# Outdoor security patrol robot with two arms

**Who needs it, and why**
- A start-up guards business parks at night, and three sites are waiting for their first robot.
- Today a guard walks up to every stranger and every abandoned bag. The robot should go instead: look, speak, and carry the object away.

**What it must do**
- Patrol paved paths at 6 km/h or more, climb 1-in-12 ramps, and turn round on a 2.1 m path.
- Run for 3 hours on a charge, at 24 V and an average of 400 W.
- Notice a person 40 m away in the dark. Its lookout cameras sit above 1.2 m and look 80° to either side while it stands still.
- With either hand, lift 3 kg from the ground 0.5 m out from its side. Objects are up to 100 mm wide.
- Take other hands on the bolt circle of ISO 9409-1-31.5-4-M5.

**Limits**
- At most 820 mm wide, 1.5 m long and 1.65 m high on patrol, arms included. These come from gates and the van.
- At most 280 kg, for the van's tail lift.

**Safety and weather**
- Anyone behind it can stop it by hand; the control room can stop it by radio.
- It stops for people in its path, on touch in front, and before a step down, at patrol speed.
- If power fails, it neither rolls away nor drops an arm or a load.
- It works in rain.

**Service**
- Batteries and tyres are changed on site with hand tools.

**Making and cost**
- 3 robots a year.
- At most €90,000 each in parts and labour.
- A machine builder's workshop makes it, with two fitters and no budget for production moulds or dies.

# The design

## What the brief asks in forces

- **Ramp.** At the 280 kg limit, 1 in 12 takes 280 × 9.81 × 0.083 = 228 N. Rolling adds about 55 N, so 283 N in all.
- **Arm.** To grip 50 mm above the ground from a shoulder at 874 mm, the hand drops 824 mm and still has to get 0.5 m clear of the body. That needs about 1 m of arm.
- **Load.** 3 kg at 1.05 m is 31 N m at the shoulder, before the arm's own weight.

## Layout

| Choice | Taken | Rejected, and why |
|---|---|---|
| Steering | Two driven wheels, four castors | Four-wheel skid steer: at 280 kg, friction 0.6 and a 657 mm wheelbase, turning on the spot takes about 47 N m at each of four wheels, against 41 N m rated here, and two more drives have to be bought. Car steering cannot turn round on a 2.1 m path in one move |
| Arms on patrol | Folded over the tail | Straight aft: 1.84 m long. Folded down the flanks: the 124 mm deep shoulder on each side makes 984 mm |
| Battery | Sealed lead, 48 kg | Lithium saves mass that the 280 kg limit doesn't need, at a higher price |
| Large covers | Formed sheet and printed nylon | Production moulds are ruled out at 3 robots a year |

The tail exists for the arms. The elbow stows at y 625 behind a shoulder at y 175, and the arm covers end at y 728.

## Keeping the driven wheels on the ground

With six wheels on a stiff frame, a hollow would leave the driven pair hanging. So each drive swings on a 15 mm plate about a 25 mm shaft, 365 mm behind its axle.

The spring gives 12.4 N/mm × 40 mm = 496 N. Through the levers (290/365) that is 394 N at the tyre, and the drive's own weight brings it to about 550 N. With the wheel 28 mm down, about 330 N remains.

- **Thrust:** 2 × 41 / 0.15 = 547 N, against 283 N needed.
- **Grip at friction 0.6:** about 485 N on the flat, because forward thrust, acting 220 mm below the pivot, takes some load off the tyres. With both wheels fully down about 280 N is left, just short of the ramp's 283 N. Dips that deep on a ramp need a stronger spring, still to be worked out.
- **Speed:** 124 rpm on a 300 mm tyre is 7.0 km/h.
- **Brakes:** 2 N m × 24 at each wheel gives 640 N in all. That holds the ramp and stops 250 kg from full speed in about 0.74 m.

## Ten joints, one construction

Each arm has five axes and links of 450, 400, 80 and 120 mm. Every joint is a bought hollow strain wave unit with a frameless motor, a spring-applied brake and its own driver board. Three sizes cover ten joints, so two fitters learn one build.

| Joint | Rated | Asked |
|---|---|---|
| Shoulder | 1.25 × 160 × 0.6 = 120 N m | about 98 N m, arm level with 3 kg (estimate, to be tested) |
| Swing, elbow | 0.77 × 100 × 0.65 = 50 N m | payload at the elbow: 3 × 9.81 × 0.6 = 18 N m, plus forearm and wrist |
| Wrist, both | 0.35 × 100 × 0.65 = 22.75 N m, taken as 22 | payload: 3 × 9.81 × 0.2 = 6 N m, plus hand |

The shoulder brake holds 1.5 × 160 = 240 N m. The gripper's worm locks itself, and its two jaws press with 100 N each.

The turret and the link eyes are 7075, with 8 mm spring pins taking the moments in shear. The arm's cable runs through every joint's centre, chained from board to board. It twists there instead of flexing outside in the rain.

## Head and neck

Pan and tilt each use a 20 W servo and a 3:1 toothed belt. The belt bears 270 N, or 10 N m at the 38.2 mm pulley radius. A 5 kg head 100 mm off the tilt axis asks 4.9 N m of 8. The head's wires pass down the hollow neck spindle, so a screw head under the pan plate stops the pan at 95° before they wind up.

## Frame, covers and processes

The frame is 40 × 40 × 5 aluminium tube, whose wall takes M5 threads directly. The same 9.4 m of section in steel would add 33 kg to the estimated 250 kg and exceed the mass limit.

| Pieces | Material | Process, and what it asks |
|---|---|---|
| Tubes, posts, outriggers | 6061 | Sawn, drilled, welded; square ends; covers bolted to them get loose holes for the weld error |
| Frame plates, shelves | 6061 | Laser; flat outlines |
| Hatch, skirt, deck, battery tray | Steel DC01 | Laser, bent where needed, powder coated |
| Joint housings, turret, hand | 7075, 6061 | Turned or milled from stock |
| Axles, wheel hubs, rims | Steel | Turned |
| Flanks, torso | 3 mm ABS | Vacuum formed; the torso is split so that each cover leaves its plug |
| Arm covers, head shell, shoulder cowl | PA12 | Laser sintered; the arm cover is printed in two lengths |
| Tray guides, neck collar, tube bushes | Acetal | Laser or turned |

Bought in: wheel gearmotors, castors, reducers, brakes, scanners, cameras, loudspeaker, radar, computer and safety controller. Three robots a year don't pay for developing any of these.

## Power, stopping and cables

Two 12 V, 75 Ah batteries hold 1,800 Wh. Three hours at 400 W takes 1,200 Wh.

Two contactors in series cut the motors' supply while computer and cameras stay on. The safety controller reads four stop buttons, the radio stop, the front contact edge, a drop-off sensor and three scanners. The power and control electronics ride on a three-level rack on rubber mounts, built on the bench before it slides in. Four CAN lines serve the two arms, the wheels and the head, and a fifth the sonars and the radar; camera data goes by USB.

## Assembly and service

1. Weld the frame. Slide in the rack, hang the wheel drives, and bolt on the swing joints.
2. Slide in the battery drawer and close the deck. Add neck and head, then the torso covers.
3. Build the arms from the turret outward, then fit flanks and rear covers.

For batteries, the torso front comes off with four screws. The drawer is unplugged, freed of its two locking screws and pulled forward. It carries 48 kg of batteries, so it needs a trolley or two people. For a tyre, the flank and the panel behind it come off, with four screws each.

## Check against the brief

The model doesn't yet have the far drop-off sensor named below. That holds up its release, and so do the blind front corners, the arms' missing end stops, and the arm interlock until its limit is worked out.

| Target | Verdict |
|---|---|
| 6 km/h; 1-in-12 ramp | Met on an even ramp: 7.0 km/h; grip for 485 N against 283 N |
| Turn on a 2.1 m path | Met: the tail sweeps a 1.81 m circle |
| 3 h at 24 V, 400 W | Not shown: it takes 67% of nominal capacity, which is rated over 20 hours. In 3 hours lead batteries give about three quarters of it, less in the cold and with age. What is left on a winter night has to be worked out from the data sheet, then tested |
| Person at 40 m | To be tested: 50 m radar behind 3 mm ABS |
| Cameras above 1.2 m, 80° each way | Met by the head's two cameras: 1.37 m, 1.31 m with the head bowed; ±90° |
| 3 kg, 0.5 m out, 100 mm wide | Reach 0.66 m and opening 120 mm met; lift to be tested |
| ISO bolt circle | Met; the standard's dowel and rim are left out |
| 820 × 1,500 × 1,650 mm | Met: 736 × 1,345 × 1,500 mm |
| 280 kg | Met: 250 kg estimated |
| Stops by hand and radio | By hand met: two of the buttons face rearward on the tail, 700 mm up; the radio's range is to be tested |
| Stop on touch in front | Met in width only: the contact edge spans all 736 mm and leads the head by 590 − 569 = 21 mm. An edge only as wide as the nose, 536 mm, and right under it would leave 100 mm bare on each side and trail the head by about 80 mm. At the foot of a 1-in-12 ramp the ground rises 283 / 12 = 24 mm under the edge, which rides 44 mm up. From full speed the robot still runs on about 0.1 × 1.94 + 0.74 = 0.93 m after a touch, and the edge is only 14 mm deep, so the scanner has to slow it first. For anyone the scanner misses, the stop at patrol speed is **missed**: a front soft over 0.93 m would break the 1.5 m length limit, so a view of the corners that slows the robot in time has to be worked out |
| People in its path | To be tested. The front pane is 146 mm wide in the clear, 67 mm ahead of the scanner's middle, and so passes 2 × atan(73 / 67) = 95° (estimate), more than the scanner's 90°. The full width is seen from 368 / tan 45° = 368 mm ahead, which is 172 mm in front of the contact edge; a pane 46 mm wide in the clear would leave about 38°, and the full width only from 1.07 m. Whoever steps in closer at a corner goes unseen until the edge touches |
| Step down at patrol speed | **Missed.** The sensor looks 83 mm ahead of the castors' contact. With 0.1 s reaction, that suffices only up to 0.44 m/s. For 280 kg going down 1 in 12, a sensor must look at least 0.1 × 1.94 + 280 × 1.94² / (2 × (640 − 228)) = 1.47 m ahead of that contact, across the full 630 mm over the tyres, and tell a ramp from a step. Which sensor does that, and from where on the robot, has to be worked out |
| Power failure | Met: the braked wheels grip for 485 N against the ramp's 228 N; the arm brakes hold 240, 80 and 30 N m, each above its joint's rated torque; worm in the hand |
| Rain | To be tested: 0.5 mm cover seams, the neck slot and the tail vents' 6 mm air slots stay open |
| Site service | Met, with help for the drawer |
| €90,000 | Not costed: the parts list and the fitters' hours have to be priced before release. Lead batteries, mould-free covers and one joint construction serve it |

Other points stay open. The castors climb only about 10 mm from rest; the buyer has yet to say how high the edges on the sites' paths are. Both loaded arms straight aft nearly lift the front castors. Held forward, they let the rear castors lift under hard braking, so loads are carried slowly. The arm controller also bars that aft pose and lets the wheels drive only with both arms drawn in, loaded or empty; how far in has to be worked out for full braking on the ramp. The arm joints have no mechanical end stops, so an overrun would wind up their cables; stops have to be designed for each axis.

design.py (build123d, millimetres) builds the pieces and their assembly, and ends with product, the parts list, where each made piece names the folder of its shop programs. Part 1 of 5:

FILE: design.py
"""Outdoor security patrol robot: differential drive, pan-tilt head, two folding five-axis arms with grippers."""

import math
from collections import defaultdict
from contextlib import contextmanager
from dataclasses import dataclass
from functools import cache, partial

from build123d import *

# The nose points to -y and +x is the robot's left. Handed pieces are drawn for the left side and mirrored.

X, Y, Z = Vector(1, 0, 0), Vector(0, 1, 0), Vector(0, 0, 1)
UP = (Align.CENTER, Align.CENTER, Align.MIN)
FAR = 2000  # reach of a through cut
CLEAR = {2: 2.4, 2.5: 2.9, 3: 3.4, 4: 4.5, 5: 5.5, 6: 6.6, 8: 9}  # clearance holes, ISO 273
BOND = 0.15  # glue line
TIGHT, SNUG = 0.02, 0.01  # a ball bearing's seats: N7 in the bore, k5 on the shaft
LOOSE = 6.2  # a hole in which an M4 or M5 screw can be set, or take up a weldment's error


# ---------------------------------------------------------------- sketch and feature helpers
def tan(degrees):
    return math.tan(math.radians(degrees))


def polar(r, degrees):
    return r * math.cos(math.radians(degrees)), r * math.sin(math.radians(degrees))


def ring(d, count, start=0):
    return [polar(d / 2, start + 360 * k / count) for k in range(count)]


def grid(a, b, at=(0, 0)):
    return [(at[0] + i * a / 2, at[1] + j * b / 2) for i in (1, -1) for j in (1, -1)]


def both(points):
    """Points and their mirror images across the first coordinate; half an outline gives the whole."""
    return [*points, *((-p[0], *p[1:]) for p in reversed(points) if p[0])]


def rect(a0, a1, b0, b1, r=0):
    return [(a0, b0, r), (a1, b0, r), (a1, b1, r), (a0, b1, r)]


def inset(corners, by):
    """Corners (a, b, radius) of the outline that lies so far inside the given one."""
    points = [Vector(*c[:2]) for c in corners]
    sense = math.copysign(1, sum(p.cross(q).Z for p, q in zip(points, points[1:] + points[:1])))
    moved = []
    for k, p in enumerate(points):
        come, go = (p - points[k - 1]).normalized(), (points[(k + 1) % len(points)] - p).normalized()
        q = p + Z.cross(come + go) * (sense * by / (1 + come.dot(go)))
        r = corners[k][2] if len(corners[k]) > 2 else 0
        moved.append((q.X, q.Y, r and r - by * sense * math.copysign(1, come.cross(go).Z)))
    return moved


def rounded(corners, closed=True):
    """Lines and tangent arcs through corners (a, b, radius)."""
    points, turns = [Vector(*c[:2]) for c in corners], []
    for k, p in enumerate(points):
        if len(corners[k]) < 3 or not corners[k][2]:
            turns.append([p])
            continue
        back, on = (points[k - 1] - p).normalized(), (points[(k + 1) % len(points)] - p).normalized()
        r, half = corners[k][2], math.acos(back.dot(on)) / 2
        turns.append([p + back * (r / math.tan(half)), p + (back + on).normalized() * (r / math.sin(half) - r), p + on * (r / math.tan(half))])
    edges = []
    for k, turn in enumerate(turns):
        if len(turn) == 3:
            edges.append(Edge.make_three_point_arc(*turn))
        start = turns[(k + 1) % len(turns)][0]
        if (closed or k + 1 < len(turns)) and (start - turn[-1]).length > 1e-6:
            edges.append(Edge.make_line(turn[-1], start))
    return edges


def sketch(corners, by=0):
    return Face(Wire(rounded(inset(corners, by))))


def disc(d, at=(0, 0)):
    return Pos(*at) * Face(Wire.make_circle(d / 2))


def oval(points, by=0):
    """A closed spline through the points."""
    spots = [Vector(*p[:2]) for p in inset(points, by)]
    return Face(Wire([Edge.make_spline(spots, periodic=True, parameters=list(range(len(spots) + 1)))]))


def pad(face, start, end, on=Plane.XY, mode=Mode.ADD):
    """Extrudes a sketch, or a list of corners, between two heights over a plane."""
    extrude(on.offset(start) * (sketch(face) if isinstance(face, list) else face), end - start, dir=on.z_dir, mode=mode)


pocket, trim = partial(pad, mode=Mode.SUBTRACT), partial(pad, mode=Mode.INTERSECT)


def pins(points, d, start, end, on=Plane.XY, mode=Mode.ADD):
    extrude([on.offset(start) * disc(d, p) for p in points], end - start, dir=on.z_dir, mode=mode)


holes = partial(pins, mode=Mode.SUBTRACT)


def spin(profile, mode=Mode.ADD):
    """Revolves corners (diameter, z) or (diameter, z, chamfer) about Z."""
    points, corners = [Vector(p[0] / 2, p[1]) for p in profile], []
    for k, p in enumerate(points):
        ends = (points[k - 1], points[(k + 1) % len(points)])
        corners += [p + (q - p).normalized() * profile[k][2] for q in ends] if len(profile[k]) > 2 else [p]
    revolve(Plane.XZ * Face(Wire.make_polygon(corners)), Axis.Z, mode=mode)


def carved(low, high, faces, by):
    """A block cut back to sloping faces (point, outward normal), each moved in by the same depth."""
    with BuildPart() as block:
        pad(rect(low[0], high[0], low[1], high[1]), low[2], high[2])
        for point, normal in faces:
            split(bisect_by=Plane(point, z_dir=normal).offset(-by), keep=Keep.BOTTOM)
    return block.part


def blend(part, first, second, radius):
    """Rounds the edge between two such faces, and runs on along its tangent edges."""
    flat = part.faces().filter_by(GeomType.PLANE)
    rims = [[e for f in flat if f.normal_at().dot(Vector(normal).normalized()) > 0.99999 for e in f.edges()] for _, normal in (first, second)]
    fillet([e for e in rims[0] if any(e.is_same(other) for other in rims[1])], radius)


def pierce(body, start, way):
    """Where a line last leaves a body, and the normal there."""
    return max(body.find_intersection_points(Axis(start, way)), key=lambda hit: hit[0].dot(way))


def other_hand(make):
    with BuildPart() as piece:
        add(make().mirror(Plane.YZ))
    return piece.part


SIDE, FRONT = Plane.YZ, Plane.XZ  # sketches in (y, z) with heights along +x, and in (x, z) with heights along -y

# ---------------------------------------------------------------- main axes
TRACK, WHEEL_D, AXLE_Y = 555, 300, -125
NECK_Y, TORSO_TOP = -272, 1185
TILT_Y, TILT_Z = -335, TORSO_TOP + 100
DECK_Z, ARM_Z = 795, 874
SHOULDER_PLATE_Z = 750
SWING_X, SWING_Y = 272, 65
SHOULDER_OFFSET, UPPER_ARM, FOREARM, WRIST, HAND = 110, 450, 400, 80, 120
SHOULDER_Y = SWING_Y + SHOULDER_OFFSET
ELBOW_Y = SHOULDER_Y + UPPER_ARM
WRIST_Y = ELBOW_Y - FOREARM

# ---------------------------------------------------------------- flanks and tail
WALL = 3
FLANK_X, SKIRT_Z = 259, 77  # inner edge and lower edge of a flank
FLANK_YAW = 2
FLANK_SIDE = (349, 0, 0), (1, -tan(FLANK_YAW), 0)
FLANK_TOP = (FLANK_X, 0, DECK_Z), (tan(3), 0, 1)
FLANK_FRONT = (FLANK_X, -425, 70), (tan(33), -1, tan(11))
FLANK_REAR = (FLANK_X, 373, 0), (tan(8), 1, 0)
FLANK_FOOT = (360, 0, 25), (tan(35), 0, -1)  # run-off of the forming plug
FLANK_R, FLANK_REAR_R, FLANK_TOP_R = 60, 50, 25
FLANK_EDGE = [(-520, SKIRT_Z), (-292, SKIRT_Z, 14), (-272, 60), (108, 60), (138, SKIRT_Z, 14), (440, SKIRT_Z), (440, 860), (-520, 860)]
FLANK_BAY = [(480, 408), (138, 408, 30), (50, 335, 20), (-238, 335, 30), (-193, 660, 65), (137, 678, 26), (90, 900), (480, 900)]
PANEL_STEP, BEVEL, BEVEL_SLOPE = 12, 8, 22  # the white panel lies this far under the black flank, whose edge is bevelled down to it
BEACON_AT, BEACON_HOLE, SWING_HOLE = (298, -172), 20.5, 120
PANEL_SIDE = (FLANK_SIDE[0][0] - PANEL_STEP, 0, 0), FLANK_SIDE[1]
PANEL_TOP = (FLANK_X, 0, DECK_Z - 4), FLANK_TOP[1]
HATCH_Y, TAIL_Y, TAIL_Z, TAIL_RISE = 360, 716, 580, 7
PANEL_REAR = (FLANK_X, HATCH_Y, 0), FLANK_REAR[1]
PANEL_FRONT, PANEL_FOOT = ((360, -330, 0), (tan(35), -1, 0)), ((360, 0, 280), (tan(35), 0, -1))  # run-offs
TAIL_REAR = (FLANK_X, TAIL_Y, 0), (tan(22), 1, 0)
TAIL_UNDER = (FLANK_X, HATCH_Y, TAIL_Z), (tan(5), tan(TAIL_RISE), -1)
TAIL_R, TAIL_UNDER_R, TAIL_THROAT_R, PANEL_TOP_R = 60, 38, 20, 12
SLOT_Y, SLOT_Z, SLOT_H = 144, 508, 32  # the rear scanner looks through this slot
VENT_Y, VENT_Z = (436, 560), 638
PANEL_EDGE = [(-250, 286), (56, 286, 12), (56, 320, 12), (144, 392, 14), (286, 392, 12), (286, 358, 12), (420, 358), (420, SLOT_Z - SLOT_H / 2), (SLOT_Y, SLOT_Z - SLOT_H / 2, 15), (SLOT_Y, SLOT_Z + SLOT_H / 2, 15),
              (800, SLOT_Z + SLOT_H / 2), (800, 850), (VENT_Y[1], 850), (VENT_Y[1], VENT_Z, 12), (VENT_Y[0], VENT_Z, 12), (VENT_Y[0], 850), (106, 850), (106, 718, 14), (-50, 718, 12), (-90, 683, 12), (-205, 676)]
BUMPER_Z, BUMPER_Y, BUMPER_OUT = 44, 182, 8
HIP_SCREW = (189, 263)
FLANK_SCREWS, CORNER_SCREW = [(-295, 275), (-110, 740)], (300, 102)
PANEL_SCREWS, VENT_SCREW = [(30, 300), (-30, 702), (308, 372)], (549, 740)  # under the flank and in the vent


@cache
def flank_body(by=0):
    with BuildPart() as body:
        add(carved((FLANK_X - 8, -600, -200), (420, 500, 900), (FLANK_SIDE, FLANK_TOP, FLANK_FRONT, FLANK_REAR, FLANK_FOOT), by))
        for face, radius in ((FLANK_FRONT, FLANK_R), (FLANK_REAR, FLANK_REAR_R), (FLANK_TOP, FLANK_TOP_R), (FLANK_FOOT, FLANK_TOP_R)):
            blend(body, FLANK_SIDE, face, radius - by)
        side = Plane(FLANK_SIDE[0], x_dir=Z.cross(Vector(FLANK_SIDE[1])), z_dir=FLANK_SIDE[1])
        slant = by * tan(BEVEL_SLOPE / 2)
        loft([side.offset(-by - BEVEL - 1) * sketch(FLANK_BAY, 1 / tan(BEVEL_SLOPE) - slant), side.offset(1 - by) * sketch(FLANK_BAY, -(BEVEL + 1) / tan(BEVEL_SLOPE) - slant)], ruled=True, mode=Mode.SUBTRACT)
    return body.part


def flank_outline():
    return (sketch(FLANK_EDGE) - sketch(FLANK_BAY)).face()


@cache
def make_flank():
    with BuildPart() as flank:
        add(flank_body())
        add(flank_body(WALL), mode=Mode.SUBTRACT)
        trim(flank_outline(), FLANK_X, FAR, SIDE)
        holes([(SWING_X, SWING_Y)], SWING_HOLE, DECK_Z - 20, DECK_Z + 5)
        holes([BEACON_AT], BEACON_HOLE, DECK_Z - 20, DECK_Z + 5)
        holes([HIP_SCREW, CORNER_SCREW, *FLANK_SCREWS], CLEAR[6], FLANK_X, FAR, SIDE)
    return flank.part


@cache
def panel_body(by=0):
    with BuildPart() as body:
        low, high = (FLANK_X - 8, -500, 100), (420, 800, 900)
        add(carved(low, high, (PANEL_SIDE, PANEL_TOP, PANEL_FRONT, PANEL_REAR, PANEL_FOOT), by))
        add(carved((low[0], 200, 100), high, (PANEL_SIDE, PANEL_TOP, TAIL_REAR, TAIL_UNDER), by))
        blend(body, PANEL_SIDE, TAIL_REAR, TAIL_R - by)
        blend(body, PANEL_SIDE, PANEL_FRONT, TAIL_UNDER_R - by)
        blend(body, PANEL_REAR, TAIL_UNDER, TAIL_THROAT_R + by)
        blend(body, PANEL_SIDE, TAIL_UNDER, TAIL_UNDER_R - by)
        blend(body, PANEL_SIDE, PANEL_TOP, PANEL_TOP_R - by)
        blend(body, PANEL_SIDE, PANEL_FOOT, FLANK_TOP_R - by)
    return body.part


@cache
def make_flank_panel():
    with BuildPart() as panel:
        add(panel_body())
        add(panel_body(WALL), mode=Mode.SUBTRACT)
        trim(PANEL_EDGE, FLANK_X, FAR, SIDE)
        holes(PANEL_SCREWS, CLEAR[6], FLANK_X, FAR, SIDE)
        holes([(SWING_X, SWING_Y)], SWING_HOLE, DECK_Z - 20, DECK_Z + 5)
    return panel.part


PANE, LAP = 2, 12  # thickness of a window, and the lap of a bonded joint


@cache
def make_slot_window():
    with BuildPart() as window:
        add(panel_body(WALL + BOND))
        add(panel_body(WALL + BOND + PANE), mode=Mode.SUBTRACT)
        trim(rect(SLOT_Y - LAP, 400, SLOT_Z - SLOT_H / 2 - LAP, SLOT_Z + SLOT_H / 2 + LAP), FLANK_X, FAR, SIDE)
    return window.part


VENT_FLOOR, FAN_AT, FAN_SCREWS = 305, (sum(VENT_Y) / 2, 705), grid(71.5, 71.5)


@cache
def make_tail_vent():
    with BuildPart() as vent:
        add(panel_body(WALL + BOND))
        trim(rect(VENT_Y[0] - LAP, VENT_Y[1] + LAP, VENT_Z - 6, DECK_Z), FLANK_X, FAR, SIDE)
        pocket(rect(*VENT_Y, VENT_Z, DECK_Z + 20, 12), VENT_FLOOR, FAR, SIDE)
        pocket(rect(VENT_Y[0] - 20, VENT_Y[1] + 20, 0, DECK_Z - 13), 0, VENT_FLOOR - WALL, SIDE)
        for k in range(-2, 3):  # air slots
            pocket(rect(FAN_AT[0] + 13 * k - 3, FAN_AT[0] + 13 * k + 3, FAN_AT[1] - 32, FAN_AT[1] + 32), 0, FAR, SIDE)
        holes([(FAN_AT[0] + y, FAN_AT[1] + z) for y, z in FAN_SCREWS], CLEAR[4], 0, FAR, SIDE)
        holes([VENT_SCREW], CLEAR[6], 0, FAR, SIDE)
    return vent.part


@cache
def make_corner_bumper():
    side, rear = FLANK_SIDE[0][0], FLANK_REAR[0][1]
    wide = side + (rear - 14) * tan(FLANK_YAW)
    plan = [(200, 0), (side, 0), (wide, rear - (wide - FLANK_X) * tan(8), FLANK_REAR_R), (200, rear + (FLANK_X - 200) * tan(8))]
    with BuildPart() as bumper:
        rows = ((BUMPER_Z, BUMPER_OUT - 3), (BUMPER_Z + 3, BUMPER_OUT), (SKIRT_Z - 6, BUMPER_OUT), (SKIRT_Z + LAP + 2, 1))
        loft([Plane.XY.offset(z) * sketch(plan, -out) for z, out in rows], ruled=True)
        trim(rect(FLANK_X, 420, BUMPER_Y, 420), 0, FAR)
        add(flank_body(-BOND).split(Plane.XY.offset(SKIRT_Z - 0.5)), mode=Mode.SUBTRACT)
        pocket(sketch(plan, 4), 0, FAR)
    return bumper.part


# ---------------------------------------------------------------- torso
# Rows: height, half width and y of the flat front, radius of its crease, half width and y of the front corner, y of the back.
TORSO = [(0, 127, -478, 700, 260, -464, -100), (490, 100, -449, 500, 229, -436, -104), (840, 88, -421, 140, 198, -376, -130), (1180, 80, -407, 36, 140, -308, -192)]
CORNER_R, BACK_R = 28, 40
PROUD = WALL + 0.6  # chest and front panel lie over the black shells
COWL_Z, SEAM = 1088, 0.5
FRONT_SEAM = [(245, SKIRT_Z), (232, 290), (218, 490), (201, 680), (179, 840), (165, 970), (151, COWL_Z)]  # (x, z) where apron and torso side meet
REAR_SEAM = [(178, DECK_Z + 1), (165, 895), (150, 990), (132, COWL_Z)]
LOBE_TOP = (-262, 1151)
BIB = [(93, 524, 6), (100, 610, 700), (117, 705, 700), (150, 815, 90), (181, 842)]
CHEST_EDGE = [BIB[-1], (170, 970), (157, COWL_Z)]
CHEST_WINDOW = both([(93, 1078, 5), (45, 1031, 70)])
THROAT = [(76, 542, 20), (100, 710, 300), (138, 856), (176, 856)]  # the apron's edge under the chest
SIDE_ARCH = [(-208, DECK_Z + 1), (-196, 917, 53), (-311, 917, 53), (-372, 350, 100), (-400, SKIRT_Z)]
FRONT_PANEL = [(215, 178, 5), (207, 491, 5), (90.2, 491, 8), (85.5, 312, 18)]
APRON_HATCH = rect(-168, 168, 200, 474, 15)
APRON_PLUG = 10.5  # plugged holes through which the front is unscrewed
TORSO_STOPS = both([(60, 1058)])
SPEAKER_SLOTS, SLOT_W = ((130, 291), (126, 254), (117, 218)), 4  # half length, height
SONAR_AT, SONAR_PITCH, SONAR_D = (140, 310), 21, 14
INSERT_EDGE = [(-373, 345, 42), (-255, 345, 42), (-200, 914, 50), (-308, 914, 50)]
INSERT_X, INSERT_R, INSERT_DRAFT = (186, FLANK_X - 1), 30, 5


# Each torso cover is trimmed square to its broad face; these turns set that face upright.
APRON_TILT, CHEST_TILT, BACK_TILT, SIDE_TILT = (4.2, 0, 0), (3.8, 0, 0), (-9, 0, 0), (0, 9, 0)
RIGHT_TILT = (0, -SIDE_TILT[1], 0)


def leaning(plane, tilt):
    return Plane(Rot(*tilt).inverse() * plane.location)


def drawn_on(plane, tilt, way, corners, by=0):
    """Corners seen square to a plane, carried to the torso's surface and from there into the leaning plane."""
    hits = [pierce(torso_body(by), plane.from_local_coords(c[:2]), way)[0] for c in corners]
    return [(*tuple(leaning(plane, tilt).to_local_coords(hit))[:2], *c[2:]) for hit, c in zip(hits, corners)]


def torso_section(row, by=0):
    z, flat, front, crease, half, corner, back = row
    return Plane.XY.offset(z) * sketch(both([(flat, front, crease), (half, corner, CORNER_R), (half, back, BACK_R)]), by)


@cache
def torso_body(by=0):
    with BuildPart() as body:
        loft([torso_section(row, by) for row in TORSO])
    return body.part


def torso_plug():
    """The apron's forming plug, whose sides flare out behind the seam."""
    with BuildPart() as plug:
        add(torso_body(WALL))
        loft([Plane.XY.offset(z) * sketch(both([(half - 8, corner + 16), (half + 40, corner + 150)])) for z, _, _, _, half, corner, _ in TORSO])
    return plug.part


def torso_skin(outline, start, end, on, by=0, wall=WALL):
    with BuildPart() as skin:
        add(torso_body(by))
        trim(outline, start, end, on)
        add(torso_body(by + wall), mode=Mode.SUBTRACT)
    return skin.part


LAND = 0.1  # each cover is flatted so deep, to lie on the router's table


def torso_cover(outline, start, on, by=0, sense=1):
    with BuildPart() as cover:
        add(torso_skin(outline, start, sense * FAR, on, by))
        size = on.to_local_coords(cover.part).bounding_box()
        split(bisect_by=on.offset(size.max.Z - LAND if sense > 0 else size.min.Z + LAND), keep=Keep.BOTTOM if sense > 0 else Keep.TOP)
    return cover.part


def curve(points):
    return Edge.make_spline([Vector(*p) for p in points])


def flipped(points):
    return [(-p[0], *p[1:]) for p in points]


@cache
def side_seams():
    """The front and rear seams as seen from the side."""
    return [[(pierce(torso_body(WALL), (x + SEAM, NECK_Y, z), way)[0].Y - way.Y * SEAM, z) for x, z in seam] for seam, way in ((FRONT_SEAM, -Y), (REAR_SEAM, Y))]


def lobe(out=0):
    front, rear = side_seams()
    arc = Edge.make_three_point_arc(front[-1], LOBE_TOP, rear[-1])
    return disc(2 * (arc.radius + out), tuple(arc.arc_center)[:2])


def torso_side_outline():
    flat = lambda x, y, z, *r: (*tuple(leaning(SIDE, SIDE_TILT).to_local_coords(Vector(x, y, z)))[:2], *r)
    front, rear = ([flat(x, *p) for (x, _), p in zip(seam, points)] for seam, points in zip((FRONT_SEAM, REAR_SEAM), side_seams()))
    top, *arch = (flat(pierce(torso_body(), (0, NECK_Y, c[1]), X)[0].X, *c) for c in (LOBE_TOP, *SIDE_ARCH))
    return Face(Wire([curve(front), Edge.make_three_point_arc(front[-1], top, rear[-1]), curve(rear), *rounded([rear[0], *arch, front[0]], False)]))


@cache
def make_torso_side():
    return torso_cover(torso_side_outline(), 200, leaning(SIDE, SIDE_TILT))


def level_edge(end):
    return [(end[0] * math.cos(math.pi * k / 24), end[1]) for k in range(25)]


def between_seams(seam, drawn):
    return Face(Wire([curve(drawn(points)) for points in (seam, flipped(seam), level_edge(seam[0]), level_edge(seam[-1]))]))


def apron_outline():
    drawn, half = partial(drawn_on, FRONT, APRON_TILT, -Y), THROAT[-1][0]
    throat = both([*drawn(THROAT), *((half + 60, drawn(THROAT)[-1][1] + up) for up in (0, 400))])
    return (between_seams(FRONT_SEAM, drawn) - sketch(throat) - sketch(drawn(APRON_HATCH))).face()


def on_torso(x, z, way, by=0):
    """The tangent plane of the torso's front or back."""
    point, normal = pierce(torso_body(by), (x, NECK_Y, z), way)
    return Plane(point, x_dir=Z.cross(normal), z_dir=normal)


def make_apron():
    with BuildPart() as apron:
        add(torso_cover(apron_outline(), 330, leaning(FRONT, APRON_TILT)))
        for x, z in SENSOR_BOLTS:
            holes([(0, 0)], APRON_PLUG, -2 * WALL, WALL, on_torso(x, z, -Y))
    return apron.part


def make_hole_plug():
    with BuildPart() as plug:
        spin([(0, -5), (APRON_PLUG + 0.3, -5, 0.8), (APRON_PLUG + 0.3, 0), (APRON_PLUG + 2, 0), (APRON_PLUG + 2, 0.8, 0.5), (0, 0.8)])
    return plug.part


def chest_outline():
    drawn = partial(drawn_on, FRONT, CHEST_TILT, -Y, by=-PROUD)
    rim = Wire([*rounded(drawn([*flipped(BIB[::-1]), *BIB]), False), *(curve(drawn(points)) for points in (CHEST_EDGE, flipped(CHEST_EDGE), level_edge(CHEST_EDGE[-1])))])
    return (Face(rim) - sketch(drawn(CHEST_WINDOW))).face()


def make_chest():
    return torso_cover(chest_outline(), 350, leaning(FRONT, CHEST_TILT), -PROUD)


CHEST_LENS, CHEST_LENS_D = (0, 1060), 19.5


def make_chest_window():
    (half, top, _), (_, foot, _), *_ = CHEST_WINDOW
    with BuildPart() as window:
        add(torso_skin(rect(-half - 7, half + 7, foot - 7, top + 7), -NECK_Y, FAR, FRONT, WALL - PROUD + BOND, PANE))
        holes([CHEST_LENS], CHEST_LENS_D, -NECK_Y, FAR, FRONT)
    return window.part


def torso_back_outline():
    return between_seams(REAR_SEAM, partial(drawn_on, FRONT, BACK_TILT, Y))


def make_torso_back():
    with BuildPart() as back:
        add(torso_cover(torso_back_outline(), 100, leaning(FRONT, BACK_TILT), sense=-1))
        for seat in back_seats():
            holes([(0, 0)], CLEAR[6], -WALL, 2 * WALL, seat)
        for x, z in TORSO_STOPS:
            holes([(0, 0)], STOP_HOLE, -2 * WALL, WALL, on_torso(x, z, Y))
    return back.part


SONAR_HEADS = both([(SONAR_AT[0] + k * SONAR_PITCH / 2, SONAR_AT[1]) for k in (1, -1)])


def front_panel_outline():
    drawn = partial(drawn_on, FRONT, APRON_TILT, -Y, by=-PROUD)
    slots = [sketch(rect(-half, half, z - SLOT_W / 2, z + SLOT_W / 2, SLOT_W / 2)) for half, z in drawn(SPEAKER_SLOTS)]
    return (sketch(drawn(both(FRONT_PANEL))) - slots - [disc(SONAR_D + 1, p) for p in drawn(SONAR_HEADS)]).face()


def make_front_panel():
    return torso_cover(front_panel_outline(), 330, leaning(FRONT, APRON_TILT), -PROUD)


NOTCH = [(84, 313.5, 17), (89, 508, 8)]
NOTCH_PANE, SCANNER_Z = rect(-76, 76, -17, 17, 4), 435  # wide enough for the scanner's 90 degrees
WAIST_RIB, RIB_H, HOOD_LIE = rect(-211, 211, 497, 514, 4), 5, Rot(0, 0, 45)  # the hood lies across the printer's bed


def make_scanner_hood():
    """The dark block in the front panel's notch, with a rebate for the scanner's pane, and the rib across the waist."""
    with BuildPart() as hood:
        add(torso_skin(sketch(both(NOTCH)), -NECK_Y, FAR, FRONT, -10, 10 - BOND))
        add(torso_skin(sketch(WAIST_RIB), -NECK_Y, FAR, FRONT, -RIB_H, RIB_H - BOND))
        add(torso_skin(sketch(both([(80, 317, 14), (84, 470, 6)])), -NECK_Y, FAR, FRONT, -7, 10), mode=Mode.SUBTRACT)
        face = on_torso(0, SCANNER_Z, -Y, -10)
        pad(sketch(NOTCH_PANE, -3), -PANE - 2, -1, face)
        pocket(NOTCH_PANE, -PANE, 1, face)
        pocket(sketch(NOTCH_PANE, 3), -5, 1, face)
    return laid(hood.part, HOOD_LIE)


def make_scanner_pane():
    """Black acrylic that passes the laser's infrared."""
    return make_plate(sketch(NOTCH_PANE, 0.3), PANE)


@cache
def insert_body(by=0):
    with BuildPart() as body:
        extrude(SIDE.offset(INSERT_X[0] - 8) * sketch(INSERT_EDGE, by), INSERT_X[1] - INSERT_X[0] + 8 - by, taper=INSERT_DRAFT)
        fillet(body.faces().sort_by(Axis.X)[-1].edges(), INSERT_R - by)
    return body.part


@cache
def make_side_insert():
    with BuildPart() as blister:
        add(insert_body())
        add(insert_body(WALL), mode=Mode.SUBTRACT)
        split(bisect_by=SIDE.offset(INSERT_X[0]))
    return blister.part


COWL_FOOT = [(82, -414, 40), (153, -341, 10), (140, -170, 30)]
COWL_TOP = [(80, -404, 30), (106, -350, 60), (106, -184, 60)]
COWL_R, COWL_RIM, COWL_HOLE, COWL_SCREWS = 8, 8, 70, ring(110, 3, 60)
UPSTAND_H = 8
PAN_STOP, STOP_RIB, STOP_RIB_ANGLE = (54, 0), rect(49, 67, -5, 5), 105


def cowl_body(by=0):
    with BuildPart() as body:
        pad(sketch(both(COWL_TOP), by), TORSO_TOP - COWL_R - 1, TORSO_TOP - by)
        fillet(body.faces().sort_by(Axis.Z)[-1].edges(), COWL_R - by)
        loft([Plane.XY.offset(COWL_Z) * sketch(both(COWL_FOOT), by), Plane.XY.offset(TORSO_TOP - COWL_R - 1) * sketch(both(COWL_TOP), by)], ruled=True)
    return body.part


def make_shoulder_cowl():
    with BuildPart() as cowl:
        pad(lobe(COWL_RIM), -200, 200, SIDE)
        add(torso_body(-PROUD), mode=Mode.INTERSECT)
        add(cowl_body())
        add(cowl_body(WALL), mode=Mode.SUBTRACT)
        pocket(lobe(1), -200, 200, SIDE)
        split(bisect_by=Plane.XY.offset(COWL_Z + SEAM))
        pad(disc(COLLAR_D - 14, (0, NECK_Y)) - disc(COLLAR_D - 20, (0, NECK_Y)), TORSO_TOP, TORSO_TOP + UPSTAND_H)  # upstand against rain, inside the collar
        for s in (1, -1):
            pad(Pos(0, NECK_Y) * Rot(0, 0, s * STOP_RIB_ANGLE) * sketch(STOP_RIB), TORSO_TOP, TORSO_TOP + UPSTAND_H)
        holes([(0, NECK_Y)], COWL_HOLE, COWL_Z, FAR)
        holes([(x, NECK_Y + y) for x, y in COWL_SCREWS], CLEAR[4], COWL_Z, FAR)
    return cowl.part


# As wide as the robot and ahead of its head; three legs lead back to the posts, clear of the castors.
LIP = [(200, -590, 400), (368, -575, 52), (368, -490, 3), (262, -490, 20), (245, -418, 10), (215, -418, 6), (190, -462, 10), (190, -540, 15), (40, -540, 15), (40, -456, 12), (22, -428, 10)]
LIP_H, EDGE_DEPTH, BEAM_T = 32, 14, 20  # a rubber safety edge on an aluminium beam
LIP_POSTS, LIP_POST_D = both([(0, -440), (222, -428)]), 30


def lip_core():
    (x, y, _), front = LIP[2], LIP[:2]
    return sketch(both([*front, (x, y + 100)]), EDGE_DEPTH)


def make_front_lip():
    with BuildPart() as lip:
        pad(both(LIP), 0, BEAM_T)
        trim(lip_core(), 0, BEAM_T)
        holes(LIP_POSTS, CLEAR[8], 0, BEAM_T)
    return lip.part


def make_safety_edge():
    with BuildPart() as edge:
        pad(both(LIP), 0, LIP_H)
        pocket(lip_core(), 0, LIP_H)
    return edge.part


def make_lip_post():
    with BuildPart() as post:
        pins([(0, 0)], LIP_POST_D, 0, CASTOR_Z - BUMPER_Z - LIP_H)
        holes([(0, 0)], 8, 0, 20)
    return post.part


# ---------------------------------------------------------------- arm covers
BAND_X, BAND_Z, NOSE_R = 351, DECK_Z + 5, 80
BAND_SIDE = (BAND_X, 0, 0), (1, 0, 0)
BAND_TOP = (0, SHOULDER_Y, ARM_Z + NOSE_R), (0, tan(1.5), 1)
BAND_R, BAND_END_R = 34, 100
COVER_X, COVER_SPLIT = 228, 400  # inner edge; the cover is printed in two lengths
TURRET_R, TURRET_X, RUN_GAP = 190, 150, 5
ELBOW_BAY = [(359, 780), (359, 885, 70), (300, 931, 4), (615, 926, 85), (615, 780)]
ELBOW_OPENING = [(361, 780), (361, 885, 70), (322, 920, 3), (500, 918, 6), (500, 858, 10), (552, 852, 8), (572, 825, 8), (572, 780)]
BAY_X = BAND_X - 8


@cache
def band_body(by=0):
    with BuildPart() as body:
        add(carved((100, -200, 700), (400, 850, 1000), (BAND_SIDE, BAND_TOP, TAIL_REAR), by))
        blend(body, BAND_TOP, TAIL_REAR, BAND_END_R - by)
        blend(body, BAND_SIDE, BAND_TOP, BAND_R - by)
    return body.part


def arm_body(by=0):
    with BuildPart() as body:
        add(band_body(by))
        r = NOSE_R + 1 - by
        trim([(SHOULDER_Y - r, ARM_Z - r, r), (900, ARM_Z - r), (900, ARM_Z + r), (SHOULDER_Y - r, ARM_Z + r, r)], 0, FAR, SIDE)
        pocket(sketch(ELBOW_BAY, -by), BAY_X - by, FAR, SIDE)
    return body.part


UPPER_TUBE, FORE_TUBE, LINK_W, LINK_WALL = 80, 60, 25, 2.5  # box sections of the links


@cache
def arm_shell():
    with BuildPart() as shell:
        add(arm_body())
        add(arm_body(WALL), mode=Mode.SUBTRACT)
        sweep = ARM_Z - BAND_Z  # whatever turns under the shoulder stays within this radius
        trim([(SHOULDER_Y - sweep, BAND_Z, sweep), (900, BAND_Z), (900, FAR), (SHOULDER_Y - sweep, FAR)], COVER_X, FAR, SIDE)
        pocket(ELBOW_OPENING, BAY_X - WALL - 1, FAR, SIDE)
        seat = ARM_Z + UPPER_TUBE / 2
        for x, y in COVER_POSTS:
            pins([(x, y)], 15, seat, BAND_TOP[0][2] - (y - SHOULDER_Y) * BAND_TOP[1][1] - 1)
        holes(COVER_POSTS, 9, seat + 4, FAR)
        holes(COVER_POSTS, CLEAR[4], seat, FAR)
        holes(COVER_POSTS, RIVET_HEAD + 1, seat, seat + RIVET_RIM)
    return shell.part


def make_arm_cover():
    with BuildPart() as cover:
        add(arm_shell())
        split(bisect_by=FRONT.offset(0.2 - COVER_SPLIT))
    return cover.part


def make_elbow_cover():
    with BuildPart() as cover:
        add(arm_shell())
        split(bisect_by=FRONT.offset(-COVER_SPLIT), keep=Keep.BOTTOM)
    return cover.part


def make_elbow_grille():
    with BuildPart() as grille:
        pad([(348, BAND_Z), (582, BAND_Z), (582, 860, 10), (515, 924, 6), (310, 926, 4)], 0, PANE)
        for y in range(380, 490, 18):  # air slots
            pocket(rect(y, y + 2.5, ARM_Z - 30, ARM_Z + 30), 0, PANE)
    return grille.part


def turret_body(by=0):
    with BuildPart() as body:
        pad(disc(2 * (TURRET_R - by), (SWING_X, SWING_Y)), BAND_Z - by, 1000)
        trim(rect(TURRET_X + by, BAND_X - by, -200, 300), 0, FAR)
        fillet(body.edges().filter_by(Axis.Z), 50 - by)
        split(bisect_by=Plane(BAND_TOP[0], z_dir=BAND_TOP[1]).offset(-by), keep=Keep.BOTTOM)
        blend(body, BAND_SIDE, BAND_TOP, BAND_R - by)
    return body.part


TURRET_POSTS, TURRET_Z, TURRET_T = [(SWING_X + k * 22, SWING_Y - 72) for k in (1, -1)], DECK_Z + 5, 20


@cache
def make_turret_cover():
    with BuildPart() as cover:
        add(turret_body())
        add(turret_body(WALL), mode=Mode.SUBTRACT)
        split(bisect_by=FRONT.offset(NOSE_R + 1 + RUN_GAP - SHOULDER_Y))
        seat = TURRET_Z + TURRET_T
        pins(TURRET_POSTS, 24, seat, ARM_Z + NOSE_R + 3.5)
        holes(TURRET_POSTS, 12, seat + 4, FAR)
        holes(TURRET_POSTS, CLEAR[5], seat, FAR)
    return cover.part


# ---------------------------------------------------------------- head shells
HEAD_RIM = [(-250, 1494), (-330, 1482), (-411, 1456), (-475, 1419), (-517, 1371), (-538, 1308), (-523, 1254), (-478, 1222), (-395, 1213), (-285, 1225), (-197, 1283), (-147, 1350), (-130, 1422), (-166, 1481)]
HEAD_EAR = [(-262, 1432), (-320, 1424), (-372, 1412), (-420, 1388), (-456, 1351), (-482, 1305), (-483, 1261), (-452, 1236), (-388, 1236), (-305, 1249), (-244, 1289), (-205, 1342), (-185, 1400), (-207, 1434)]
HEAD_ROWS = [(0, -0.035), (45, -0.025), (82, 0.03), (108, 0.3), (127, 0.64), (138, 1)]  # x, and the share of the way from rim to ear
CROWN_X, EAR_X, EAR_DEPTH = 83, HEAD_ROWS[-1][0], 5
STRIPE_Z = (1339, 1368)
BAR_Z, BAR_H, BAR_Y, BAR_R = 1280, 45, -490, 12
BAR_PLAN = [(128, BAR_Y), (120, -548, 45), (0, -578, 300)]
BAR_SCREWS, BAR_WALL = both([(76, BAR_Z)]), 4
LAMP_Y = BAR_Y + 10
VISOR = rect(-70, 70, 1322, 1425)
CHEEK_SCREWS = [(-418, 1355), (-418, 1262), (-330, 1385)]  # under the ear window
CRADLE_X, CRADLE_T, CRADLE_Y, CRADLE_Z = 78, 4, -440, (1236, 1400)
CROWN_SCREWS = grid(40, 68, (0, BAR_Z))
AERIAL_AT, AERIAL_Y = (-66, 1428), (-138, -127)
CROWN_LIE, CHEEK_LIE = Rot(15, 0, 0), Rot(0, 0, 45)  # how they lie in the printer


@cache
def head_body(by=0):
    with BuildPart() as body:
        rows = [(x - by * max(share, 0) ** 0.5, share) for x, share in HEAD_ROWS]
        outline = lambda share: [(a + (c - a) * share, b + (d - b) * share) for (a, b), (c, d) in zip(HEAD_RIM, HEAD_EAR)]
        loft([SIDE.offset(x) * oval(outline(share), by * (1 - 0.6 * max(share, 0))) for x, share in sorted(both(rows))])
    return body.part


def head_skin(outline, start, end, on, by=0, wall=WALL):
    with BuildPart() as skin:
        add(head_body(by))
        trim(outline, start, end, on)
        add(head_body(by + wall), mode=Mode.SUBTRACT)
    return skin.part


def head_fill(outline, start, end, on):
    """A rib or block that reaches into the head's wall."""
    with BuildPart() as block:
        add(head_body(WALL / 2))
        trim(outline, start, end, on)
    return block.part


HEAD_BOX = rect(-600, -100, 1150, 1550)
BAR_SLOT = rect(-600, BAR_Y, BAR_Z - BAR_H / 2 - 0.4, BAR_Z + BAR_H / 2 + 0.4)
CHIN_Y = -460  # the neck's slot reaches so far forward that the bowed head pans over the cowl's corners
NECK_SLOT = [(CHIN_Y, 1150), (CHIN_Y, 1234), (-250, 1312), (-100, 1312), (-100, 1150)]


def laid(part, how):
    with BuildPart() as piece:
        add(part.transformed(tuple(how.orientation)))
    return piece.part


def make_crown():
    with BuildPart() as crown:
        add(head_skin(HEAD_BOX, -CROWN_X, CROWN_X, SIDE))
        add(head_fill(sketch(BAR_SLOT, -BAR_WALL), -CROWN_X, CROWN_X, SIDE))
        pocket(BAR_SLOT, -200, 200, SIDE)
        pocket(NECK_SLOT, -200, 200, SIDE)
        add(head_skin(sketch(VISOR, -5), 440, FAR, FRONT, WALL - 1, 3.5))  # ledge for the visor
        add(head_skin(VISOR, 440, FAR, FRONT, -1, WALL), mode=Mode.SUBTRACT)
        pocket(sketch(VISOR, 6), 440, FAR, FRONT)
        for x, z in CROWN_SCREWS:
            add(head_fill(disc(11, (x, z)), -CRADLE_Y, FAR, FRONT))
        holes(CROWN_SCREWS, 5, -CRADLE_Y, 10 - CRADLE_Y, FRONT)
        pins(BAR_SCREWS, 8, -LAMP_Y, -BAR_Y - 1, FRONT)
        holes(BAR_SCREWS, CLEAR[3], -LAMP_Y, -BAR_Y, FRONT)
        pocket(rect(-69, 69, BAR_Z - 16, BAR_Z + 16, 3), -LAMP_Y, -BAR_Y, FRONT)
        pins([AERIAL_AT], 18, -AERIAL_Y[1], -AERIAL_Y[0], FRONT)
        holes([AERIAL_AT], CLEAR[6], 100, 150, FRONT)
    return laid(crown.part, CROWN_LIE)


def make_visor():
    return head_skin(sketch(VISOR, 0.3), 440, FAR, FRONT, 0, WALL - 1 - BOND)


@cache
def cheek_shell():
    with BuildPart() as cheek:
        add(head_skin(HEAD_BOX, CROWN_X + 0.4, 200, SIDE))
        pad(oval(HEAD_EAR, 2.5), EAR_X - EAR_DEPTH - WALL, EAR_X - 1, SIDE)
        pocket(oval(HEAD_EAR, 5), EAR_X - EAR_DEPTH, 200, SIDE)
        pocket(BAR_SLOT, 0, 200, SIDE)
        pins(CHEEK_SCREWS, 14, CRADLE_X, EAR_X - EAR_DEPTH - 1, SIDE)
        holes(CHEEK_SCREWS, 9, CRADLE_X + 4, 200, SIDE)
        holes(CHEEK_SCREWS, CLEAR[4], 0, 200, SIDE)
    return cheek.part


def make_cheek():
    return laid(cheek_shell(), CHEEK_LIE)


def make_ear_window():
    with BuildPart() as window:
        pad(oval(HEAD_EAR, 5.5), 0, PANE)
    return window.part


@cache
def make_ear_panel(upper):
    with BuildPart() as panel:
        foot = EAR_X - EAR_DEPTH + PANE
        loft([SIDE.offset(foot + up) * oval(HEAD_EAR, by) for up, by in ((0, 12), (4, 13), (6, 17))], ruled=True)
        trim(rect(-600, -100, *((STRIPE_Z[1], 1500) if upper else (1200, STRIPE_Z[0]))), 0, 200, SIDE)
        if not upper:
            pocket(rect(-520, -440, BAR_Z - 7, BAR_Z + 7, 6), 0, 200, SIDE)
    return panel.part


def make_light_bar():
    with BuildPart() as bar:
        pad(both(BAR_PLAN), -BAR_H / 2, BAR_H / 2)
        fillet([e for e in bar.edges().filter_by(Plane.XY) if e.center().Y < BAR_Y - 1], BAR_R)
        holes([(x, 0) for x, _ in BAR_SCREWS], 3, -BAR_Y, 12 - BAR_Y, FRONT)
    return bar.part

# ---------------------------------------------------------------- arm joint modules
# The reducer's flange seats on z = 0; the output looks up, and motor, brake, encoders and board follow downward.
FLANGE, END_T, SPIGOT, BOARD_GAP, CAP_ROOM, CAP_WALL = 6, 4, 1.5, 5, 10.5, 1.5
CORE_D, CORE_BORE, PILOT_H, BOARD_BORE, PCB = 17, 14, 3.5, 15, 1.6
MAGNET, MAGNET_GAP = (16, 28, 2.5), 1.7  # the output's ring magnet, and how far it runs from the board
CODE_SEAT, CODE_GAP = 3, 3  # the motor's optical code ring, likewise
DOG_D, DOG_L, DOG_OUT, DOG_ANGLES = 3, 6, 1.3, (60, 180, 300)  # pins that drive the brake disc and leave it free endwise
SEAL_CORD, SEAL_GROOVE, SEAL_AT, CAP_SKIRT = 2, 2.7, 10, 16  # the cap's O-ring, squeezed by a quarter
SPOUT, SPOUT_OUT, BOOT_L, ARM_LOOM = (15, CAP_ROOM + 0.5), 7, 22, 5.5  # the bus plug's way through the cap, and the boot that closes it
TUBE_SEAL_L, TUBE_SEAL_DEPTH = 8, 10  # the seal in a cable tube lies so deep that the loom can bend at the mouth
LEAD_ANGLES = (90, 270)  # motor and brake leads
ARM_NETS = ("VM", "GND", "CANH", "RELEASE", "VM", "GND", "CANL")  # pins of the arm's bus
SOCKET_PEGS = [(5.82, 2.35), (5.82, -2.35)]  # Micro-Fit 43045-0800 header


@dataclass(frozen=True)
class Module:
    name: str
    size: int  # the hollow strain wave unit
    ratio: int
    efficiency: float
    od: float
    flange: float
    pcd: float
    screw: float
    body: float
    depth: float
    out_z: float
    in_z: float
    bore: float
    shaft: float
    out_d: float
    out_pcd: float
    in_d: float
    in_pcd: float
    in_screw: tuple
    stator: float  # the frameless motor
    stack: float
    overhang: float
    gap_d: float
    rotor_bore: float
    torque: float
    amps: float
    limit: float  # the driver's current limit
    brake: float  # the brake's torque and length
    brake_l: float
    barrel: float  # the housing
    tail: float
    grams: tuple  # reducer case, output, input; stack, windings, rotor; brake, disc

    rated = property(lambda m: math.floor(m.torque * m.ratio * m.efficiency))
    peak = property(lambda m: math.floor(m.rated * m.limit / m.amps))
    stack_z = property(lambda m: (m.in_z - 2 - m.stack, m.in_z - 2))
    tail_bore = property(lambda m: m.stator - 3)
    brake_d = property(lambda m: m.tail_bore - 7)
    brake_z = property(lambda m: m.stack_z[0] - m.overhang - 2)
    plate_z = property(lambda m: m.brake_z - m.brake_l)
    end_z = property(lambda m: m.plate_z - END_T)
    shaft_z = property(lambda m: m.in_z + 4 - m.in_screw[1])
    board_z = property(lambda m: m.end_z - BOARD_GAP)
    cap_z = property(lambda m: m.board_z - PCB - CAP_ROOM - CAP_WALL)
    board_d = property(lambda m: m.tail - 2)
    spout = property(lambda m: (m.tail / 2 + SPOUT_OUT, 0, m.cap_z + CAP_WALL + SPOUT[1] / 2))
    groove_z = property(lambda m: m.plate_z - SPIGOT + SEAL_AT)
    code_track = property(lambda m: m.rotor_bore / 2 + 1.2)
    sockets = property(lambda m: [(-28, 0), (m.board_d / 2 - 12.5, 0)])  # toward the bore, and toward the rim
    lead_r = property(lambda m: m.tail_bore / 2 - 1.8)
    pilot = property(lambda m: m.shaft + 5)
    case_screws = property(lambda m: ring(m.pcd, 4))
    link_screws = property(lambda m: ring(m.pcd, 4, 30) + ring(m.pcd, 4, 60))
    out_screws = property(lambda m: ring(m.out_pcd, 6, 30) if m.size < 20 else ring(m.out_pcd, 12))
    end_screws = property(lambda m: ring((m.tail + m.tail_bore) / 2, 4, 22.5))
    brake_screws = property(lambda m: ring(m.brake_d - 5.5, 2, 68) + ring(m.brake_d - 5.5, 1, 157))
    board_posts = property(lambda m: ring(m.tail_bore - 5, 4, 45))


LARGE = Module("Shoulder", 32, 160, 0.6, od=147, flange=11, pcd=132, screw=5, body=115, depth=32.5, out_z=25, in_z=-39.5, bore=36, shaft=44, out_d=97, out_pcd=72, in_d=54, in_pcd=44, in_screw=(4, 40),
               stator=85, stack=13, overhang=6, gap_d=63, rotor_bore=53, torque=1.25, amps=5.2, limit=8, brake=1.5, brake_l=14, barrel=121, tail=96, grams=(3060, 900, 400, 170, 150, 80, 230, 50))
MEDIUM = Module("Elbow", 25, 100, 0.65, od=115, flange=9, pcd=102, screw=4, body=90, depth=27.5, out_z=21, in_z=-33.5, bore=29, shaft=35, out_d=76, out_pcd=57, in_d=42, in_pcd=35, in_screw=(3, 35),
                stator=70, stack=10, overhang=5, gap_d=51, rotor_bore=42, torque=0.77, amps=3.5, limit=6, brake=0.8, brake_l=13, barrel=96, tail=80, grams=(1450, 430, 190, 89, 103, 44, 140, 30))
SMALL = Module("Wrist", 17, 100, 0.65, od=84, flange=7, pcd=74, screw=3, body=64, depth=28.5, out_z=20, in_z=-35.5, bore=19, shaft=24, out_d=54, out_pcd=40, in_d=32, in_pcd=25.5, in_screw=(3, 35),
               stator=60, stack=10, overhang=4.5, gap_d=43, rotor_bore=33, torque=0.35, amps=2.8, limit=6, brake=0.3, brake_l=12, barrel=68, tail=68, grams=(680, 200, 120, 68, 70, 40, 80, 20))


def make_reducer_case(m):
    with BuildPart() as case:
        spin([(m.shaft + 0.9, -m.depth), (m.body, -m.depth, 0.8), (m.body, 0), (m.od, 0), (m.od, m.flange), (m.body, m.flange), (m.body, m.out_z - 1, 0.8), (m.out_d + 0.9, m.out_z - 1), (m.out_d + 0.9, 2), (m.shaft + 0.9, 2)])
        holes(ring(m.pcd, 12), m.screw + 0.5, 0, m.flange)
    return case.part


def make_reducer_output(m):
    with BuildPart() as output:
        spin([(m.shaft + 0.9, 2.3), (m.out_d, 2.3), (m.out_d, m.out_z, 0.5), (m.pilot, m.out_z), (m.pilot, m.out_z - 1), (m.shaft + 0.9, m.out_z - 1)])
        holes(ring(m.out_pcd, 12), m.screw, m.out_z - 2 * m.screw, m.out_z)
    return output.part


def make_reducer_input(m):
    with BuildPart() as shaft:
        spin([(m.bore, m.in_z), (m.in_d, m.in_z, 0.3), (m.in_d, -m.depth - 0.4), (m.shaft, -m.depth - 0.4), (m.shaft, m.out_z - 2), (m.bore, m.out_z - 2)])
        holes(ring(m.in_pcd, 3), m.in_screw[0], m.in_z, m.in_z + 5)
    return shaft.part


def make_stator_stack(m):
    with BuildPart() as stack:
        spin([(m.gap_d, m.stack_z[0]), (m.stator, m.stack_z[0], 0.3), (m.stator, m.stack_z[1]), (m.gap_d, m.stack_z[1])])
        holes(ring((m.stator + m.gap_d) / 2 - 2, 18), 4, *m.stack_z)
    return stack.part


def make_stator_windings(m):
    low, high = m.stack_z
    with BuildPart() as windings:
        for start, end in ((low, low - m.overhang), (high, high + m.overhang)):
            spin([(m.gap_d + 1, start), (m.stator - 5, start), (m.stator - 5, end), (m.gap_d + 1, end, 1)])
        pins(ring((m.stator + m.gap_d) / 2 - 2, 18), 3.8, low, high)
    return windings.part


def make_motor_rotor(m):
    return make_sleeve(m.rotor_bore, m.gap_d - 1.2, *m.stack_z, 0.3)


def make_brake_body(m):
    inner, top = m.rotor_bore + 5, m.brake_z
    with BuildPart() as body:
        spin([(inner, m.plate_z), (m.brake_d, m.plate_z), (m.brake_d, top, 0.5), (inner, top), (inner, top - 1.5), (m.brake_d - 4, top - 1.5), (m.brake_d - 4, top - 3.9), (inner, top - 3.9)])
        holes(m.brake_screws, 2.5, m.plate_z, m.plate_z + 6)
    return body.part


def make_brake_disc(m):
    bore, top = m.rotor_bore, m.brake_z
    with BuildPart() as rotor:
        spin([(bore, top), (bore + 4, top), (bore + 4, top - 1.7), (m.brake_d - 5, top - 1.7), (m.brake_d - 5, top - 3.7), (bore + 4, top - 3.7), (bore + 4, top - 8), (bore, top - 8)])
        for angle in DOG_ANGLES:
            pocket(Rot(0, 0, angle) * sketch(rect(0, bore / 2 + DOG_OUT + 0.1, -DOG_D / 2 - 0.03, DOG_D / 2 + 0.03)), top - 8, top)
    return rotor.part

def make_code_ring(m):
    d, face = m.rotor_bore, m.board_z + CODE_GAP
    with BuildPart() as code:
        spin([(d - 1, m.shaft_z + CODE_SEAT, 0.3), (d + 3, m.shaft_z + CODE_SEAT), (d + 3, face + 1.2), (d + 5.5, face + 1.2), (d + 5.5, face), (d - 1, face)])
    return code.part


def make_joint_housing(m):
    end, step, barrel = m.plate_z - SPIGOT, -m.depth - 1, m.barrel - 0.1
    tail, root = min(m.tail, barrel), m.tail - SEAL_GROOVE
    rear = [(tail, end, 0.5), (tail, m.groove_z), (root, m.groove_z), (root, m.groove_z + SEAL_GROOVE), (tail, m.groove_z + SEAL_GROOVE)] + [(tail, step - 4), (barrel, step - 4, 1)] * (tail < barrel)
    with BuildPart() as housing:
        spin([(m.tail_bore, end, 0.3), *rear, (barrel, -FLANGE), (m.od, -FLANGE, 0.3), (m.od, 0, 0.3), (m.body + 0.04, 0, 0.5), (m.body + 0.04, step), (m.stator + 0.06, step, 0.5), (m.stator + 0.06, m.stack_z[0]), (m.tail_bore, m.stack_z[0])])
        holes(m.case_screws, m.screw, -FLANGE, 0)
        holes(m.link_screws, CLEAR[m.screw], -FLANGE, 0)
        holes(m.end_screws, 2.5, end, end + 8)
    return housing.part


def dog_planes(m):
    return [Plane((*polar(m.rotor_bore / 2 + DOG_OUT - DOG_L, angle), m.brake_z - 4), z_dir=polar(1, angle)) for angle in DOG_ANGLES]


def make_rotor_shaft(m):
    seat, nose, shoulder = m.rotor_bore - 0.05, m.rotor_bore - 1 + 0.05, m.stack_z[1]
    with BuildPart() as shaft:
        spin([(m.bore, m.shaft_z, 0.3), (nose, m.shaft_z, 0.3), (nose, m.shaft_z + CODE_SEAT), (seat, m.shaft_z + CODE_SEAT), (seat, shoulder), (m.in_d + 5, shoulder), (m.in_d + 5, m.in_z + 4, 0.3),
              (m.in_d + 0.03, m.in_z + 4, 0.3), (m.in_d + 0.03, m.in_z), (m.bore, m.in_z)])
        holes(ring(m.in_pcd, 3), m.in_screw[0] + 0.2, m.shaft_z, m.in_z)
        for plane in dog_planes(m):
            holes([(0, 0)], DOG_D, -DOG_L, DOG_L, plane)
    return shaft.part


def make_end_plate(m):
    seat = m.plate_z - SPIGOT
    with BuildPart() as plate:
        spin([(m.rotor_bore + 5, m.end_z, 0.3), (m.tail - 0.2, m.end_z, 0.3), (m.tail - 0.2, seat), (m.tail_bore - 0.1, seat), (m.tail_bore - 0.1, m.plate_z, 0.3), (m.rotor_bore + 5, m.plate_z, 0.3)])
        holes(m.end_screws + m.brake_screws, CLEAR[2.5], m.end_z, m.plate_z)
        holes(m.board_posts, 2.5, m.end_z, m.plate_z)
        holes([polar(m.lead_r - 0.5, a) for a in LEAD_ANGLES], 9, m.end_z, m.plate_z)
    return plate.part


def make_cable_tube(m):
    """Turns with the output: its flange centres the next link, and its far end carries the output's magnet."""
    low, top, end = m.out_z - 1, m.out_z + PILOT_H, m.board_z + MAGNET_GAP
    seat, shoulder = MAGNET[0] - 0.05, end + MAGNET[2]
    with BuildPart() as tube:
        spin([(CORE_BORE, end), (seat, end, 0.2), (seat, shoulder), (CORE_D, shoulder), (CORE_D, low), (m.pilot - 0.05, low), (m.pilot - 0.05, top, 0.5), (CORE_BORE, top, 1.5)])
    return tube.part


def make_tube_bush():
    """Stands still in the board. The cable tube's end runs on it, and the wires bend over its flared mouth."""
    nose = CORE_BORE - 0.2
    with BuildPart() as bush:
        spin([(12, -PCB, 1), (BOARD_BORE + 0.1, -PCB, 0.3), (BOARD_BORE + 0.1, 0), (BOARD_BORE + 2, 0), (BOARD_BORE + 2, 1), (nose, 1), (nose, 9, 0.3), (12, 9, 0.3)])
    return bush.part


def make_joint_board(m):
    return make_plate(disc(m.board_d), PCB, [([(0, 0)], BOARD_BORE), (m.board_posts, 2.7), ([(x + a, y + b) for x, y in m.sockets for a, b in SOCKET_PEGS], 3)])


def spout_section(out):
    return sketch(rect(-SPOUT[0] / 2, SPOUT[0] / 2, -SPOUT[1] / 2, SPOUT[1] / 2, 0.5), -out)


def make_joint_cap(m):
    bore, rim, lid, board = m.tail + 0.3, m.plate_z - SPIGOT + CAP_SKIRT, m.cap_z + CAP_WALL, m.board_z - PCB
    mouth = Plane(m.spout, x_dir=Y, z_dir=X)
    with BuildPart() as cap:
        spin([(0, m.cap_z), (bore + 4, m.cap_z, 2), (bore + 4, rim), (0, rim)])
        pad(spout_section(CAP_WALL), -SPOUT_OUT - 2, 0, mouth)
        spin([(0, lid), (bore, lid, 1), (bore, rim - 2), (bore + 1.6, rim), (0, rim)], Mode.SUBTRACT)
        pocket(spout_section(0), -SPOUT_OUT - 3, 0, mouth)
        pins(m.board_posts[::2], 7.5, lid, board)
        holes(m.board_posts[::2], 5, m.cap_z, board - 3)
        holes(m.board_posts[::2], CLEAR[2.5], m.cap_z, board)
    return cap.part


def make_cable_boot():
    """Stretched over the cap's spout, whose mouth is z = 0."""
    with BuildPart() as boot:
        for wall, mode in ((1.2, Mode.ADD), (-0.3, Mode.SUBTRACT)):
            pad(spout_section(CAP_WALL + wall), -4.5, 1 + wall, mode=mode)
            loft([Plane.XY.offset(1 + wall) * spout_section(CAP_WALL + wall), Plane.XY.offset(BOOT_L - 5 + wall) * sketch(rect(-3.5, 3.5, -3.5, 3.5, 3), -wall)], mode=mode)
            pins([(0, 0)], ARM_LOOM + 2 * max(wall, 0), BOOT_L - 6, BOOT_L, mode=mode)
    return boot.part


# ---------------------------------------------------------------- arm links
# The three pitch joints have their outputs toward the robot's middle, so that each link folds inboard of the last.
EYE_T, TONGUE, CHEEK_T, WRIST_T = 19.5, 50, 10, 10
SHOULDER_OUT_X, WRIST_OUT_X, HAND_X = 221, 93, 44
UPPER_X = SHOULDER_OUT_X + LARGE.out_z + FLANGE  # inner faces of the eyes
FORE_X = WRIST_OUT_X + SMALL.out_z + FLANGE
ELBOW_OUT_X = UPPER_X - FLANGE - MEDIUM.out_z
UPPER_ENDS, FORE_ENDS = (85, 70), (60, 55)  # from each axis to the tube
TUBE_MID = EYE_T + LINK_WALL - LINK_W / 2
UPPER_MID, FORE_MID = (SHOULDER_Y + ELBOW_Y + UPPER_ENDS[0] - UPPER_ENDS[1]) / 2, (ELBOW_Y + WRIST_Y - FORE_ENDS[0] + FORE_ENDS[1]) / 2
COVER_SPOTS, FORE_SPOTS = (-78, -22, 22, 78), ((-16, -60), (16, 60))
COVER_POSTS = [(UPPER_X + TUBE_MID, UPPER_MID + y) for y in COVER_SPOTS]
MOUNT_T = TURRET_Z - MEDIUM.out_z - FLANGE - SHOULDER_PLATE_Z
TURRET_BOLTS, TURRET_PINS = (-76, -42, -8, 24), (-59, 8)
PIN_D, PIN_L = 8, 24  # spring pins, ISO 8752: they locate the links and take their moments in shear
LINK_PIN_L = 30  # through a link's tube, with both chamfers outside its walls
HUB_L, HUB_FLOOR, HUB_SPIGOT, HUB_FLANGE, HUB_BOLTS, HUB_WAY = ELBOW_OUT_X - FORE_X - EYE_T, 10, 72, 96, ring(86, 6, 30), 32
WRIST_FRONT = WRIST - SMALL.out_z - FLANGE - WRIST_T
ROLL_TURN = 45  # the roll module is turned so far, to lead its cable out toward the forearm
WRIST_BOLTS = [(WRIST_OUT_X - WRIST_T / 2 - HAND_X, y) for y in (22, -22)]


def make_shoulder_mount():
    with BuildPart() as mount:
        add(make_sleeve(MEDIUM.barrel, 136, 0, MOUNT_T, 0.5))
        holes(SHOULDER_BOLTS, 6, 0, 15)
        holes(MEDIUM.link_screws, MEDIUM.screw, MOUNT_T - 14, MOUNT_T)
    return mount.part


def make_turret_base():
    """Drawn for the left arm; the right arm's is the same piece turned over."""
    edge = SHOULDER_OUT_X - SWING_X
    with BuildPart() as base:
        pad([(edge, -88, 3), (36, -88, 10), (36, 34, 34), (edge, 34, 3)], 0, TURRET_T)
        lead_in(MEDIUM.pilot, 0, TURRET_T)
        holes(MEDIUM.out_screws, CLEAR[MEDIUM.screw], 0, TURRET_T)
        holes([(x - SWING_X, y - SWING_Y) for x, y in TURRET_POSTS], 5, 0, TURRET_T)
        holes([(y, TURRET_T / 2) for y in TURRET_BOLTS], 6, edge, edge + 14, SIDE)
        holes([(y, TURRET_T / 2) for y in TURRET_PINS], PIN_D, edge, edge + PIN_L - CHEEK_T + 3, SIDE)
    return base.part


CHEEK_WAY = (-SHOULDER_OFFSET, -14)
